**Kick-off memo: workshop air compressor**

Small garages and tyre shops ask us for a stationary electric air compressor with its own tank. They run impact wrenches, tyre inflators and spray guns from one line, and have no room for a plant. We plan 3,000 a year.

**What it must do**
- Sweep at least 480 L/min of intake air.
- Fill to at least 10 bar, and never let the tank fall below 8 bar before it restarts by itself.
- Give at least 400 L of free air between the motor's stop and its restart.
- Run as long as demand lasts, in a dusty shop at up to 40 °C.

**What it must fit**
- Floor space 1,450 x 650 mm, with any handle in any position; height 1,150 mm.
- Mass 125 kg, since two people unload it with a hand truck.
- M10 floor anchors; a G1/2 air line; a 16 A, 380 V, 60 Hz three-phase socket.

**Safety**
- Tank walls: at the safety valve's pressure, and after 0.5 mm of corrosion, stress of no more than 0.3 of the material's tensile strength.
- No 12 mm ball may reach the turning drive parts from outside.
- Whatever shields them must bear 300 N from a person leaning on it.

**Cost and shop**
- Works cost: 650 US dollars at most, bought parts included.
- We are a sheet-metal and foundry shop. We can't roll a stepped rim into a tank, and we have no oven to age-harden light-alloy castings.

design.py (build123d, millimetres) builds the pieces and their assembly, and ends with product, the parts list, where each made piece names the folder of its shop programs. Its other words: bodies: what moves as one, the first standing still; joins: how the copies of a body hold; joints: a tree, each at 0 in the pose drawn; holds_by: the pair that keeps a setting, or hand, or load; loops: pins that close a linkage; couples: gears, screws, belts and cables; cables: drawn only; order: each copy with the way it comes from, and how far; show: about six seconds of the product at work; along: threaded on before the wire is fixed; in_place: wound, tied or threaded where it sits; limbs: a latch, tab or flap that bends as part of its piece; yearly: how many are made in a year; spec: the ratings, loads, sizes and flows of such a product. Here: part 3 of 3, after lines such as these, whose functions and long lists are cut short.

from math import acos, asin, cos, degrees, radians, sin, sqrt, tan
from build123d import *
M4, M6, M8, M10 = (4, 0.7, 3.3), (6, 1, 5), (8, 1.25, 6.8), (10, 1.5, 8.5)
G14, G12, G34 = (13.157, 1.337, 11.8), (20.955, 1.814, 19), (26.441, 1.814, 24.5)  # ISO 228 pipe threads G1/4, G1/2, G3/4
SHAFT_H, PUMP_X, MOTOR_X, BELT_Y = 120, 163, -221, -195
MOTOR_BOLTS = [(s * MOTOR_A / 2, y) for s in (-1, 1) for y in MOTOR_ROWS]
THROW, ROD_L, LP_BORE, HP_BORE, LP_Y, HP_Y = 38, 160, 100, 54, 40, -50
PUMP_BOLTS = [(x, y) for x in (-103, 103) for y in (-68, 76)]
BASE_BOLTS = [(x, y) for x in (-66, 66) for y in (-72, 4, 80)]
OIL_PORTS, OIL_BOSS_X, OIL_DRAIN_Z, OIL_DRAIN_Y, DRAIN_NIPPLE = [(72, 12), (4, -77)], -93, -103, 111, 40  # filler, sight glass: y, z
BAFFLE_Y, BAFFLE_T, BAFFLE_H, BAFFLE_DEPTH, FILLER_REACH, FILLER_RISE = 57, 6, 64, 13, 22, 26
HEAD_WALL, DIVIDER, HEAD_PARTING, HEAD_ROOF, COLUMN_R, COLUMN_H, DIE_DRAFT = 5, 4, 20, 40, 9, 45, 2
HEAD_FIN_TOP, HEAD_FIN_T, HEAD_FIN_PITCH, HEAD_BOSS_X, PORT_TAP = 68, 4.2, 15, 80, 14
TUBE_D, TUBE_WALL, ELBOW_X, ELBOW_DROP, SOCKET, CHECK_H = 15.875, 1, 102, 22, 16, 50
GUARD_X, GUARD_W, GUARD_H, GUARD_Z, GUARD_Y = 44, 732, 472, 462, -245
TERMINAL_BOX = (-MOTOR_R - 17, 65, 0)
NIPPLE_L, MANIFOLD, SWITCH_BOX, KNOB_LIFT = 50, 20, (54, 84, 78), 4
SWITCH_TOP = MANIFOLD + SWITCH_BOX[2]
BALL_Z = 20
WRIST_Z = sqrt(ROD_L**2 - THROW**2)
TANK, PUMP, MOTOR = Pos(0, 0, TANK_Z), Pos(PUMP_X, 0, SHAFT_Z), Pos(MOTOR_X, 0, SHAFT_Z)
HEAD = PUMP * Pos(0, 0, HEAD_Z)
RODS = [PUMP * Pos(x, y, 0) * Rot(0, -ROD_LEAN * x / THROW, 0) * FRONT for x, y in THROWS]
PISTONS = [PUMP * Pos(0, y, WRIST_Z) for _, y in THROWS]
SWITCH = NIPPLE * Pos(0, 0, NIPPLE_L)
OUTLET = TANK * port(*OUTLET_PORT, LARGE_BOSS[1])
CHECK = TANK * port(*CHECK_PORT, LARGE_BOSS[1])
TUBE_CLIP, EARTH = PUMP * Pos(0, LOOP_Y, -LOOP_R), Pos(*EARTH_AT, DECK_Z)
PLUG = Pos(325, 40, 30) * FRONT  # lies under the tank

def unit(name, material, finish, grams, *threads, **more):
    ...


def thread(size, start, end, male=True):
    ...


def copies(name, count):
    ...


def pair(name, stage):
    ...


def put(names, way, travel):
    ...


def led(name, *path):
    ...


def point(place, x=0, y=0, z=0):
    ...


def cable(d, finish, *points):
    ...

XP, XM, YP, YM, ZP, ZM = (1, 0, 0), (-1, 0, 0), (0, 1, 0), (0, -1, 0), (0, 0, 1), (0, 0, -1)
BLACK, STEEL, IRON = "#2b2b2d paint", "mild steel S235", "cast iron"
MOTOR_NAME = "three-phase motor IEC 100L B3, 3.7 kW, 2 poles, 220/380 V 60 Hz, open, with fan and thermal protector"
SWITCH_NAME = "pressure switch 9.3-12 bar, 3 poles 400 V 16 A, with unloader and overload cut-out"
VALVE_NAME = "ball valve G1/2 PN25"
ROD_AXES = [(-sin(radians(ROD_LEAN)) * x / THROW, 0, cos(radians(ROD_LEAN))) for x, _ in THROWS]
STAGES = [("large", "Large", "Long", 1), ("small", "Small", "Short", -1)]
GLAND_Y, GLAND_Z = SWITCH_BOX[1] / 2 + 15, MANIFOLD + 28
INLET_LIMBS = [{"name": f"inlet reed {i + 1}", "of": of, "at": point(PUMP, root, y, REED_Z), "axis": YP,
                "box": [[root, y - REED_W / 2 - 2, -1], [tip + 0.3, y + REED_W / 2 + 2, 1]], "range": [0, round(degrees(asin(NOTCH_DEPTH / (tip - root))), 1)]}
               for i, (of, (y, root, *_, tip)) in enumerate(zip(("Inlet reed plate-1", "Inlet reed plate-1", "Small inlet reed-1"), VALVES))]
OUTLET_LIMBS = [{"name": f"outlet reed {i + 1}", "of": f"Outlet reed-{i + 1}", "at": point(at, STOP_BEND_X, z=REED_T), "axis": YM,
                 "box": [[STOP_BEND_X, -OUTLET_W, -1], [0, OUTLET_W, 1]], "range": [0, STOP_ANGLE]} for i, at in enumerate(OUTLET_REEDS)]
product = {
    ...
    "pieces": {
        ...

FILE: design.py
        "Valve lever": unit(VALVE_NAME, "brass", "red plastic", 50),
        "Nipple": unit("hexagon long nipple G1/4", "free-cutting steel 11SMnPb30", BLACK, 45, thread(G14, 0, -8), thread(G14, NIPPLE_L, NIPPLE_L + 8)),
        # The switch's material is that of its cover; its ported base is earthed die-cast metal
        "Pressure switch": unit(SWITCH_NAME, "PA6-GF30 V0", "#333335 plastic", 520, thread(G14, 0, 9, False),
                                thread(G14, (25, 0, MANIFOLD / 2), (16, 0, MANIFOLD / 2), False), thread(G14, (0, 22, MANIFOLD / 2), (0, 13, MANIFOLD / 2), False)),
        "Switch knob": unit(SWITCH_NAME, "PA6", "#333335 plastic", 5),
        "Safety valve": unit("safety valve G1/4, 13 bar", "brass", "brass", 22, thread(G14, 0, -8)),
        "Relief valve": unit("safety valve G1/4, 5 bar", "brass", "brass", 22, thread(G14, 0, -8)),
        "Gauge": unit("pressure gauge 40 mm, 0-20 bar, G1/4 back entry", "brass", "black plastic", 60, thread(G14, 0, -8)),
        "Mains plug": unit("IEC 60309 plug 16 A 400 V, 3P+N+E", "PA6", "red plastic", 150),

        "Filler elbow": unit("street elbow G1/2, male and female", "brass", BLACK, 90, thread(G12, 0, -12), thread(G12, (FILLER_RISE, 0, FILLER_REACH), (FILLER_RISE - 14, 0, FILLER_REACH), False)),
        "Breather": unit("oil filler breather G1/2 with splash baffle", "PA6", "black plastic", 20, thread(G12, 0, -12)),
        "Drain nipple": unit("hexagon extension G1/4 x 40, male and female", "steel", "zinc steel", 75, thread(G14, 0, -10), thread(G14, DRAIN_NIPPLE, DRAIN_NIPPLE - 13, False)),
        "Sight glass": unit("oil sight glass G1/2", "aluminium", "aluminium", 20, thread(G12, 0, -10)),
        "Oil plug": unit("hexagon plug G1/4", "steel", "zinc steel", 20, thread(G14, 0, -10)),
        "Bearing inner ring": {"bought": "BEARING 6205"},
        "Bearing outer ring": {"bought": "BEARING 6205"},
        "Shaft seal": unit("radial shaft seal 25 x 40 x 7", "rubber NBR", "black rubber", 8),
        "Needle bush": unit("drawn cup needle bearing HK1816 AS1, with oil hole", "bearing steel 100Cr6", "steel", 18),
        "Circlip": unit("circlip DIN 472 18 x 1", "spring steel", "blackened steel", 1, flexible=True),
        "Large ring": unit("piston ring 100 x 2.5", IRON, "blackened steel", 22, flexible=True),
        "Large oil ring": unit("oil control piston ring 100 x 4", IRON, "blackened steel", 28, flexible=True),
        "Small ring": unit("piston ring 54 x 2.5", IRON, "blackened steel", 7),
        "Small oil ring": unit("oil control piston ring 54 x 4", IRON, "blackened steel", 9),
        "Intake filter": unit("intake filter silencer G3/4 with paper element", "steel", "#4a4a4c paint", 420, thread(G34, 0, -PORT_TAP)),
        "Elbow": unit("compression elbow G1/2 for 5/8 in tube", "brass", "brass", 110, thread(G12, 0, -12)),
        "Key": unit("parallel key DIN 6885 A 6 x 6 x 32", "steel C45", "steel", 9),
        "Motor key": unit("parallel key DIN 6885 A 8 x 7 x 40", "steel C45", "steel", 17),
        "Flywheel washer": unit("hardened heavy washer DIN 6340 10.5 x 28 x 4", "steel C45", "blackened steel", 16),
        "Flywheel lock washer": unit("conical spring lock washer DIN 6796 M10", "spring steel", "blackened steel", 6),
        **{name: unit("conical spring lock washer DIN 6796 M6", "spring steel", "zinc steel", 1.4) for name in ("Guard washer", "Deck lock washer")},
        "Motor": unit(MOTOR_NAME, "steel", BLACK, 25000),
        "Motor shaft": unit(MOTOR_NAME, "steel C45", "steel", 900),
        "Belt": unit("cogged raw-edge V-belt AX64, 13 x 8", "rubber CR", "black rubber", 180),  # its cogs aren't drawn
        "Tube clip": unit("P-clip DIN 3016-1 21 x 15", "steel", "zinc steel", 9, flexible=True),
        "Tube sleeve": unit("silicone sleeve 15 x 21, 15 long", "silicone", "black rubber", 2),
        "Earth terminal": unit("toothed ring terminal M6 for 2.5 mm2", "copper", "zinc steel", 2),
        "Weld nut": unit("hexagon weld nut DIN 929 M10", "steel", BLACK, 10, thread(M10, 1, -8, False)),
        "Pump washer": unit("spring lock washer DIN 127 B10", "spring steel", "zinc steel", 3),
        "Motor washer": unit("spring lock washer DIN 127 B10", "spring steel", "zinc steel", 3),
        # The rod screws are tightened to 7 Nm, which is 75 MPa under their washers
        # Screws without a lock washer are set with thread locker, and pipe threads with sealant; neither is drawn
        # The reed screws, the head's elbows and the check valve lie in the hot air, and take a locker and a sealant rated 340 C
        **{name: {"bought": size} for name, size in {
            "Carrier screw": "ISO4762 M8x25", "Cylinder bolt": "ISO4017 M8x25", "Head screw": "ISO4762 M8x70", "Rod screw": "ISO4762 M6x35",
            "Rod washer": "ISO7089 M6", "Cap dowel": "ISO2338 4x10", "Reed pin": "ISO2338 3x8", "Stay washer": "ISO7089 M6",
            "Stay screw": "ISO4762 M6x20", "Head washer": "ISO7089 M8", "Reed screw": "ISO4762 M4x6", "Pump bolt": "ISO4017 M10x30",
            "Motor bolt": "ISO4017 M10x30", "Flywheel bolt": "ISO4017 M10x30", "Set screw": "ISO4026 M6x10", "Clinch nut": "CLINCH M6",
            "Guard screw": "ISO4017 M6x12", "Deck screw": "ISO4762 M6x12"}.items()},
    },
    "bodies": {
        "frame": ["Shell-1"],
        "rotor": ["Motor shaft-1", "Motor key-1", "Motor pulley-1", "Set screw-1"],
        "crank": ["Crankshaft-1", *copies("Bearing inner ring", 2), "Key-1", "Flywheel-1", "Flywheel washer-1", "Flywheel lock washer-1", "Flywheel bolt-1"],
        **{f"{s} rod": [f"Connecting rod-{i + 1}", f"Rod cap-{i + 1}", f"Needle bush-{i + 1}", *pair("Cap dowel", i), *pair("Rod washer", i), *pair("Rod screw", i)] for i, (s, *_) in enumerate(STAGES)},
        **{f"{s} piston": [f"{S} piston-1", f"{pin} wrist pin-1", f"{S} ring-1", f"{S} ring-2", f"{S} oil ring-1", *pair("Circlip", i)]
           for i, (s, S, pin, _) in enumerate(STAGES)},
        "lever": ["Valve lever-1"],
        "knob": ["Switch knob-1"],
    },
    "joins": [  # MAG welds; the mesh is spot welded, and the nuts projection welded
        *[[name, "Shell-1", "weld"] for name in (*copies("Backing ring", 2), *copies("Dished end", 2), *copies("Large boss", 3), *copies("Small boss", 2), *copies("Leg", 4), "Deck-1", "Plate bracket-1")],
        *[[name, "Deck-1", "weld"] for name in ("Guard bar-1", *copies("Motor rail", 2), *copies("Weld nut", 4))],
        *[[rail, post, "weld"] for rail in ("Top rail-1", "Bottom rail-1", "Mesh-1") for post in ("Left post-1", "Right post-1")],
        *[["Mesh-1", rail, "weld"] for rail in ("Top rail-1", "Bottom rail-1")],
        *[[f"Clinch nut-{i + 1}", sheet, "press"] for i, sheet in enumerate(("Left post-1", "Right post-1") * 2 + ("Top rail-1", "Deck-1", "Deck-1", "Guard bar-1", "Guard bar-1"))],
        *[[ring, "Crankshaft-1", "press"] for ring in copies("Bearing inner ring", 2)],
        ["Shaft seal-1", "Bearing carrier-1", "press"],  # its rubber case is 0.2 over the bore and is drawn as fitted
        *[[dowel, f"Rod cap-{i + 1}", "press"] for i in (0, 1) for dowel in pair("Cap dowel", i)],
        *[[f"Needle bush-{i}", f"Connecting rod-{i}", "press"] for i in (1, 2)],
        *[[name, f"{S} piston-1", "snap"] for i, (_, S, *_) in enumerate(STAGES)
          for name in (f"{S} ring-1", f"{S} ring-2", f"{S} oil ring-1", *pair("Circlip", i))],
        ["Tube sleeve-1", "Intercooler-1", "press"], ["Tube clip-1", "Tube sleeve-1", "clamp"],
        ["Intercooler-1", "Elbow-1", "crimp"], ["Intercooler-1", "Elbow-2", "crimp"],
        ["Discharge tube-1", "Elbow-3", "crimp"], ["Discharge tube-1", "Check valve-1", "crimp"],
    ],
    "joints": [  # the motor also slides on its rails, and is listed bolted at the belt's working tension
        {"name": "motor", "type": "hinge", "on": "frame", "moves": "rotor", "at": point(MOTOR), "axis": YM},
        {"name": "crank", "type": "hinge", "on": "frame", "moves": "crank", "at": point(PUMP), "axis": YM},
        *[{"name": f"{s} big end", "type": "hinge", "on": "crank", "moves": f"{s} rod", "at": point(at), "axis": YM} for (s, *_), at in zip(STAGES, RODS)],
        *[{"name": f"{s} stroke", "type": "slide", "on": "frame", "moves": f"{s} piston", "at": point(at), "axis": ZP,
           "range": [ROD_L - THROW - WRIST_Z, ROD_L + THROW - WRIST_Z]} for (s, *_), at in zip(STAGES, PISTONS)],
        {"name": "outlet", "type": "hinge", "on": "frame", "moves": "lever", "at": point(OUTLET, z=BALL_Z), "axis": ZM, "range": [0, 90], "holds_by": ["Valve lever-1", "Ball valve-1"]},
        {"name": "switch", "type": "slide", "on": "frame", "moves": "knob", "at": point(SWITCH, z=SWITCH_TOP), "axis": ZP, "range": [-KNOB_LIFT, 0], "holds_by": ["Switch knob-1", "Pressure switch-1"]},
    ],
    "loops": [{"between": [f"{s} rod", f"{s} piston"], "at": point(at), "axis": YM} for (s, *_), at in zip(STAGES, PISTONS)],
    "couples": [{"follows": "crank", "drive": "motor", "between": ["Flywheel-1", "Motor pulley-1"], "belt": "Belt-1"}],
    "limbs": INLET_LIMBS + OUTLET_LIMBS,
    "cables": [  # four-core motor and supply cables and the frame's earth lead
        cable(11, "black rubber", (point(SWITCH, -12, GLAND_Y, GLAND_Z), YP), ((400, 134, 510), XM), ((0, 134, 482), XM), ((-280, 190, 560), ZP), (point(MOTOR, TERMINAL_BOX[0], TERMINAL_BOX[1] + 59), YM)),
        cable(11, "black rubber", (point(SWITCH, 12, GLAND_Y, GLAND_Z), YP), ((390, 185, 470), (-0.4, 0.4, -0.8)), ((330, 232, 290), ZM), ((362, 225, 50), (0, -0.6, -0.8)), ((352, 130, 8), YM), (point(PLUG), YM)),
        cable(3.6, "#7fae2c plastic", (point(MOTOR, *TERMINAL_BOX[:2], -35), ZM), (point(EARTH, 0, -32, 25), ZM), (point(EARTH, 0, -22, 2.5), YP)),
        cable(6, "copper", (point(CHECK, 29, 0, 14), XP), ((425, -25, 540), XP), (point(SWITCH, -18, -32, MANIFOLD - 14), ZP)),
    ],
    "order": [
        put("Shell-1", ZP, 10),
        put(["Large boss-1", "Large boss-2", "Small boss-1"], ZP, 40), put("Large boss-3", YP, 40), put("Small boss-2", ZM, 40),
        *[put(f"{name}-{i}", way, 60) for name in ("Backing ring", "Dished end") for i, way in ((1, XM), (2, XP))],
        {"group": "deck", "steps": [put("Deck-1", ZP, 10), put(copies("Motor rail", 2), ZP, 30), put([*copies("Weld nut", 4), "Clinch nut-7"], ZM, 100), led("Clinch nut-6", (0, 10, 0), (0, 0, -60))]},
        {"group": "bar", "steps": [put("Guard bar-1", ZP, 10), put(["Clinch nut-8", "Clinch nut-9"], YP, 20)]},
        put(copies("Leg", 4), ZM, 170), put("@deck", ZP, 100), put("Plate bracket-1", ZP, 80), put("@bar", ZP, 40),
        put(["Tank plug-1", "Check valve-1", "Nipple-1"], ZP, 110), put("Drain cock-1", ZM, 30), put(["Ball valve-1", "Valve lever-1"], YP, 40),
        put(["Pressure switch-1", "Switch knob-1"], ZP, 40), put("Safety valve-1", XP, 40), put("Gauge-1", YP, 60),
        {"group": "pump", "steps": [
            put("Crankcase-1", ZP, 10),
            {"group": "shaft", "steps": [put("Crankshaft-1", ZP, 10), put(["Bearing inner ring-1", "Bearing outer ring-1"], YM, 100),
                                         put(["Bearing inner ring-2", "Bearing outer ring-2"], YP, 30)]},
            {"group": "carrier", "steps": [put("Bearing carrier-1", ZP, 10), put("Shaft seal-1", YP, 70)]},
            put("@shaft", YM, 220), put("Carrier gasket-1", YM, 130), put("@carrier", YM, 140), put(copies("Carrier screw", 6), YM, 130),
            *[step for i, (s, S, pin, side) in enumerate(STAGES) for step in (
                {"group": f"{s} cap", "steps": [put(f"Rod cap-{i + 1}", ZP, 10), put(pair("Cap dowel", i), ROD_AXES[i], 20)]},
                led(f"@{s} cap", [-29 * v for v in ROD_AXES[i]], (-60 * side, 0, 0), (0, 0, 220)),
                {"group": f"{s} rod", "steps": [put(f"Connecting rod-{i + 1}", ZP, 10), put(f"Needle bush-{i + 1}", YM, 30)]},
                put(f"@{s} rod", ROD_AXES[i], 140),
                put(pair("Rod washer", i), ROD_AXES[i], 200), put(pair("Rod screw", i), ROD_AXES[i], 200))],
            put("Base gasket-1", ZP, 120),
            *[step for i, (s, S, pin, side) in enumerate(STAGES) for step in (
                {"group": f"{s} piston", "steps": [put(f"{S} piston-1", ZP, 10), put(f"{S} oil ring-1", ZP, 30), put(f"{S} ring-2", ZP, 30), put(f"{S} ring-1", ZP, 30),
                                                   put(f"Circlip-{3 * i + 1}", (0, -side, 0), 20)]},
                put(f"@{s} piston", ZP, 80), put(f"{pin} wrist pin-1", (0, side, 0), 120), put(f"Circlip-{i + 2}", (0, side, 0), 80))],
            put("Cylinder-1", ZP, 120), *[led(name, (0, 0, 27), (x, 0, 0)) for name, (x, _) in zip(copies("Cylinder bolt", 6), BASE_BOLTS)],
            put(copies("Reed pin", 4), ZP, 20), put("Cylinder gasket-1", ZP, 20), put(["Inlet reed plate-1", "Small inlet reed-1"], ZP, 20), put("Valve plate-1", ZP, 20),
            put(copies("Outlet reed", 3), ZP, 20), put(copies("Reed stop", 3), ZP, 20), put(copies("Reed screw", 6), ZP, 20),
            put("Head gasket-1", ZP, 20), put("Head-1", ZP, 30), put(copies("Head washer", 8), ZP, 40), put(copies("Head screw", 8), ZP, 120),
            put("Guard stay-1", YM, 40), put(copies("Stay washer", 2), YM, 70), put(copies("Stay screw", 2), YM, 80),
            put(["Elbow-1", "Elbow-3", "Filler elbow-1", "Sight glass-1"], XM, 50), led("Breather-1", (0, 0, 20), (-60, 0, 0)), put("Elbow-2", XP, 50), put("Intake filter-1", XP, 60),
            put(["Relief valve-1", "Drain nipple-1"], YP, 40), put("Oil plug-1", YP, 30),
            {"group": "cooler", "steps": [put("Intercooler-1", ZP, 10), {"put": ["Tube sleeve-1"], "along": "Intercooler-1"}]},
            led("@cooler", (0, 0, -SOCKET - 2), (0, -300, 0)), led("Discharge tube-1", (0, 0, -SOCKET - 2), (0, -300, 0))]},
        put("@pump", ZP, 200),
        *[led(name, (0, 0, 40), (0, 300, 0) if y > 0 else (60 * x / abs(x), 0, 0), (0, 0, 500)) for kind in ("Pump washer", "Pump bolt") for name, (x, y) in zip(copies(kind, 4), PUMP_BOLTS)],
        {"put": ["Tube clip-1"], "in_place": "opened"}, put("Deck lock washer-1", YM, 110), put("Deck screw-1", YM, 110),
        put(copies("Nut bar", 2), XM, 280), put(["Motor-1", "Motor shaft-1"], ZP, 450),
        *[led(name, (0, 0, 32), (0, 300, 0) if y > 0 else (30 * x / abs(x), 0, 0), (0, 0, 500)) for kind in ("Motor washer", "Motor bolt") for name, (x, y) in zip(copies(kind, 4), MOTOR_BOLTS)],  # tightened once the belt is on
        put("Earth terminal-1", ZP, 460), put("Deck lock washer-2", ZP, 460), put("Deck screw-2", ZP, 460),
        put("Back screen-1", YM, 120), put(["Guard washer-6", "Guard washer-7"], YM, 100), put(["Guard screw-6", "Guard screw-7"], YM, 100),
        *[led(name, (10, 0, 0), (0, -80, 0)) for name in ("Key-1", "Motor key-1")],
        put(["Flywheel-1", "Motor pulley-1"], YM, 90), put("Flywheel washer-1", YM, 30), put("Flywheel lock washer-1", YM, 30), put("Flywheel bolt-1", YM, 50), led("Set screw-1", (14, 0, 0), (0, 0, 350)),
        {"put": ["Belt-1"], "in_place": "wound"},  # the endless belt is laid on while the motor is slid toward the pump
        {"group": "guard", "steps": [put("Left post-1", ZP, 10), put("Bottom rail-1", ZM, 30), put("Top rail-1", ZP, 30), put("Mesh-1", XP, 760), put("Right post-1", XP, 60),
                                     *[led(name, (0, -10, 0), (-side * 60, 0, 0), (0, 100, 0)) for name, side in zip(copies("Clinch nut", 4), (-1, 1) * 2)],
                                     led("Clinch nut-5", (0, 0, -30), (0, 100, 0))]},
        put("@guard", YM, 160),
        *[step for kind in ("Guard washer", "Guard screw") for step in (
            *[led(name, (0, 12.1, 0), (0, 0, 30), (side * 60, 0, 0), (0, 0, 500)) for name, side in zip(copies(kind, 4), (-1, 1) * 2)], put(f"{kind}-5", ZP, 120))],
        put("Mains plug-1", XM, 1020),
    ],
    "show": [{"move": {"motor": 2640}, "seconds": 4.5, "steady": True}, {"move": {"switch": -KNOB_LIFT}, "seconds": 0.5}, {"move": {"outlet": 90}, "seconds": 1}],
    "spec": {
        "size": [1305, 500, 1020], "grams": 125000, "volts": 380, "watts": 3700, "mates": [["Ball valve-1", "G1/2"]],
        "loads": [{"in": "Shell-1", "bar": 13}, {"in": "Head-1", "bar": 12}, {"joint": "crank", "newton_metres": 115},
                  {"on": "Top rail-1", "newtons": 300, "way": YP, "at": [PUMP_X, GUARD_Y, GUARD_Z + GUARD_H]}],
        "flows": [  # filter to first stage, first to second, and second through the tank to the outlet; the reeds lie between these
            {"of": "air", "bar": 0, "in": point(HEAD, HEAD_BOSS_X + 15, LP_Y, HEAD_PARTING), "out": point(HEAD, 30, LP_Y, HEAD_PARTING)},
            {"of": "air", "bar": 3, "in": point(HEAD, -30, LP_Y, HEAD_PARTING), "out": point(HEAD, 30, HP_Y, HEAD_PARTING)},
            {"of": "air", "bar": 12, "in": point(HEAD, -30, HP_Y, HEAD_PARTING), "out": point(OUTLET, z=35), "open": {"outlet": 90}, "shut": {"outlet": 0}}],
    },
}
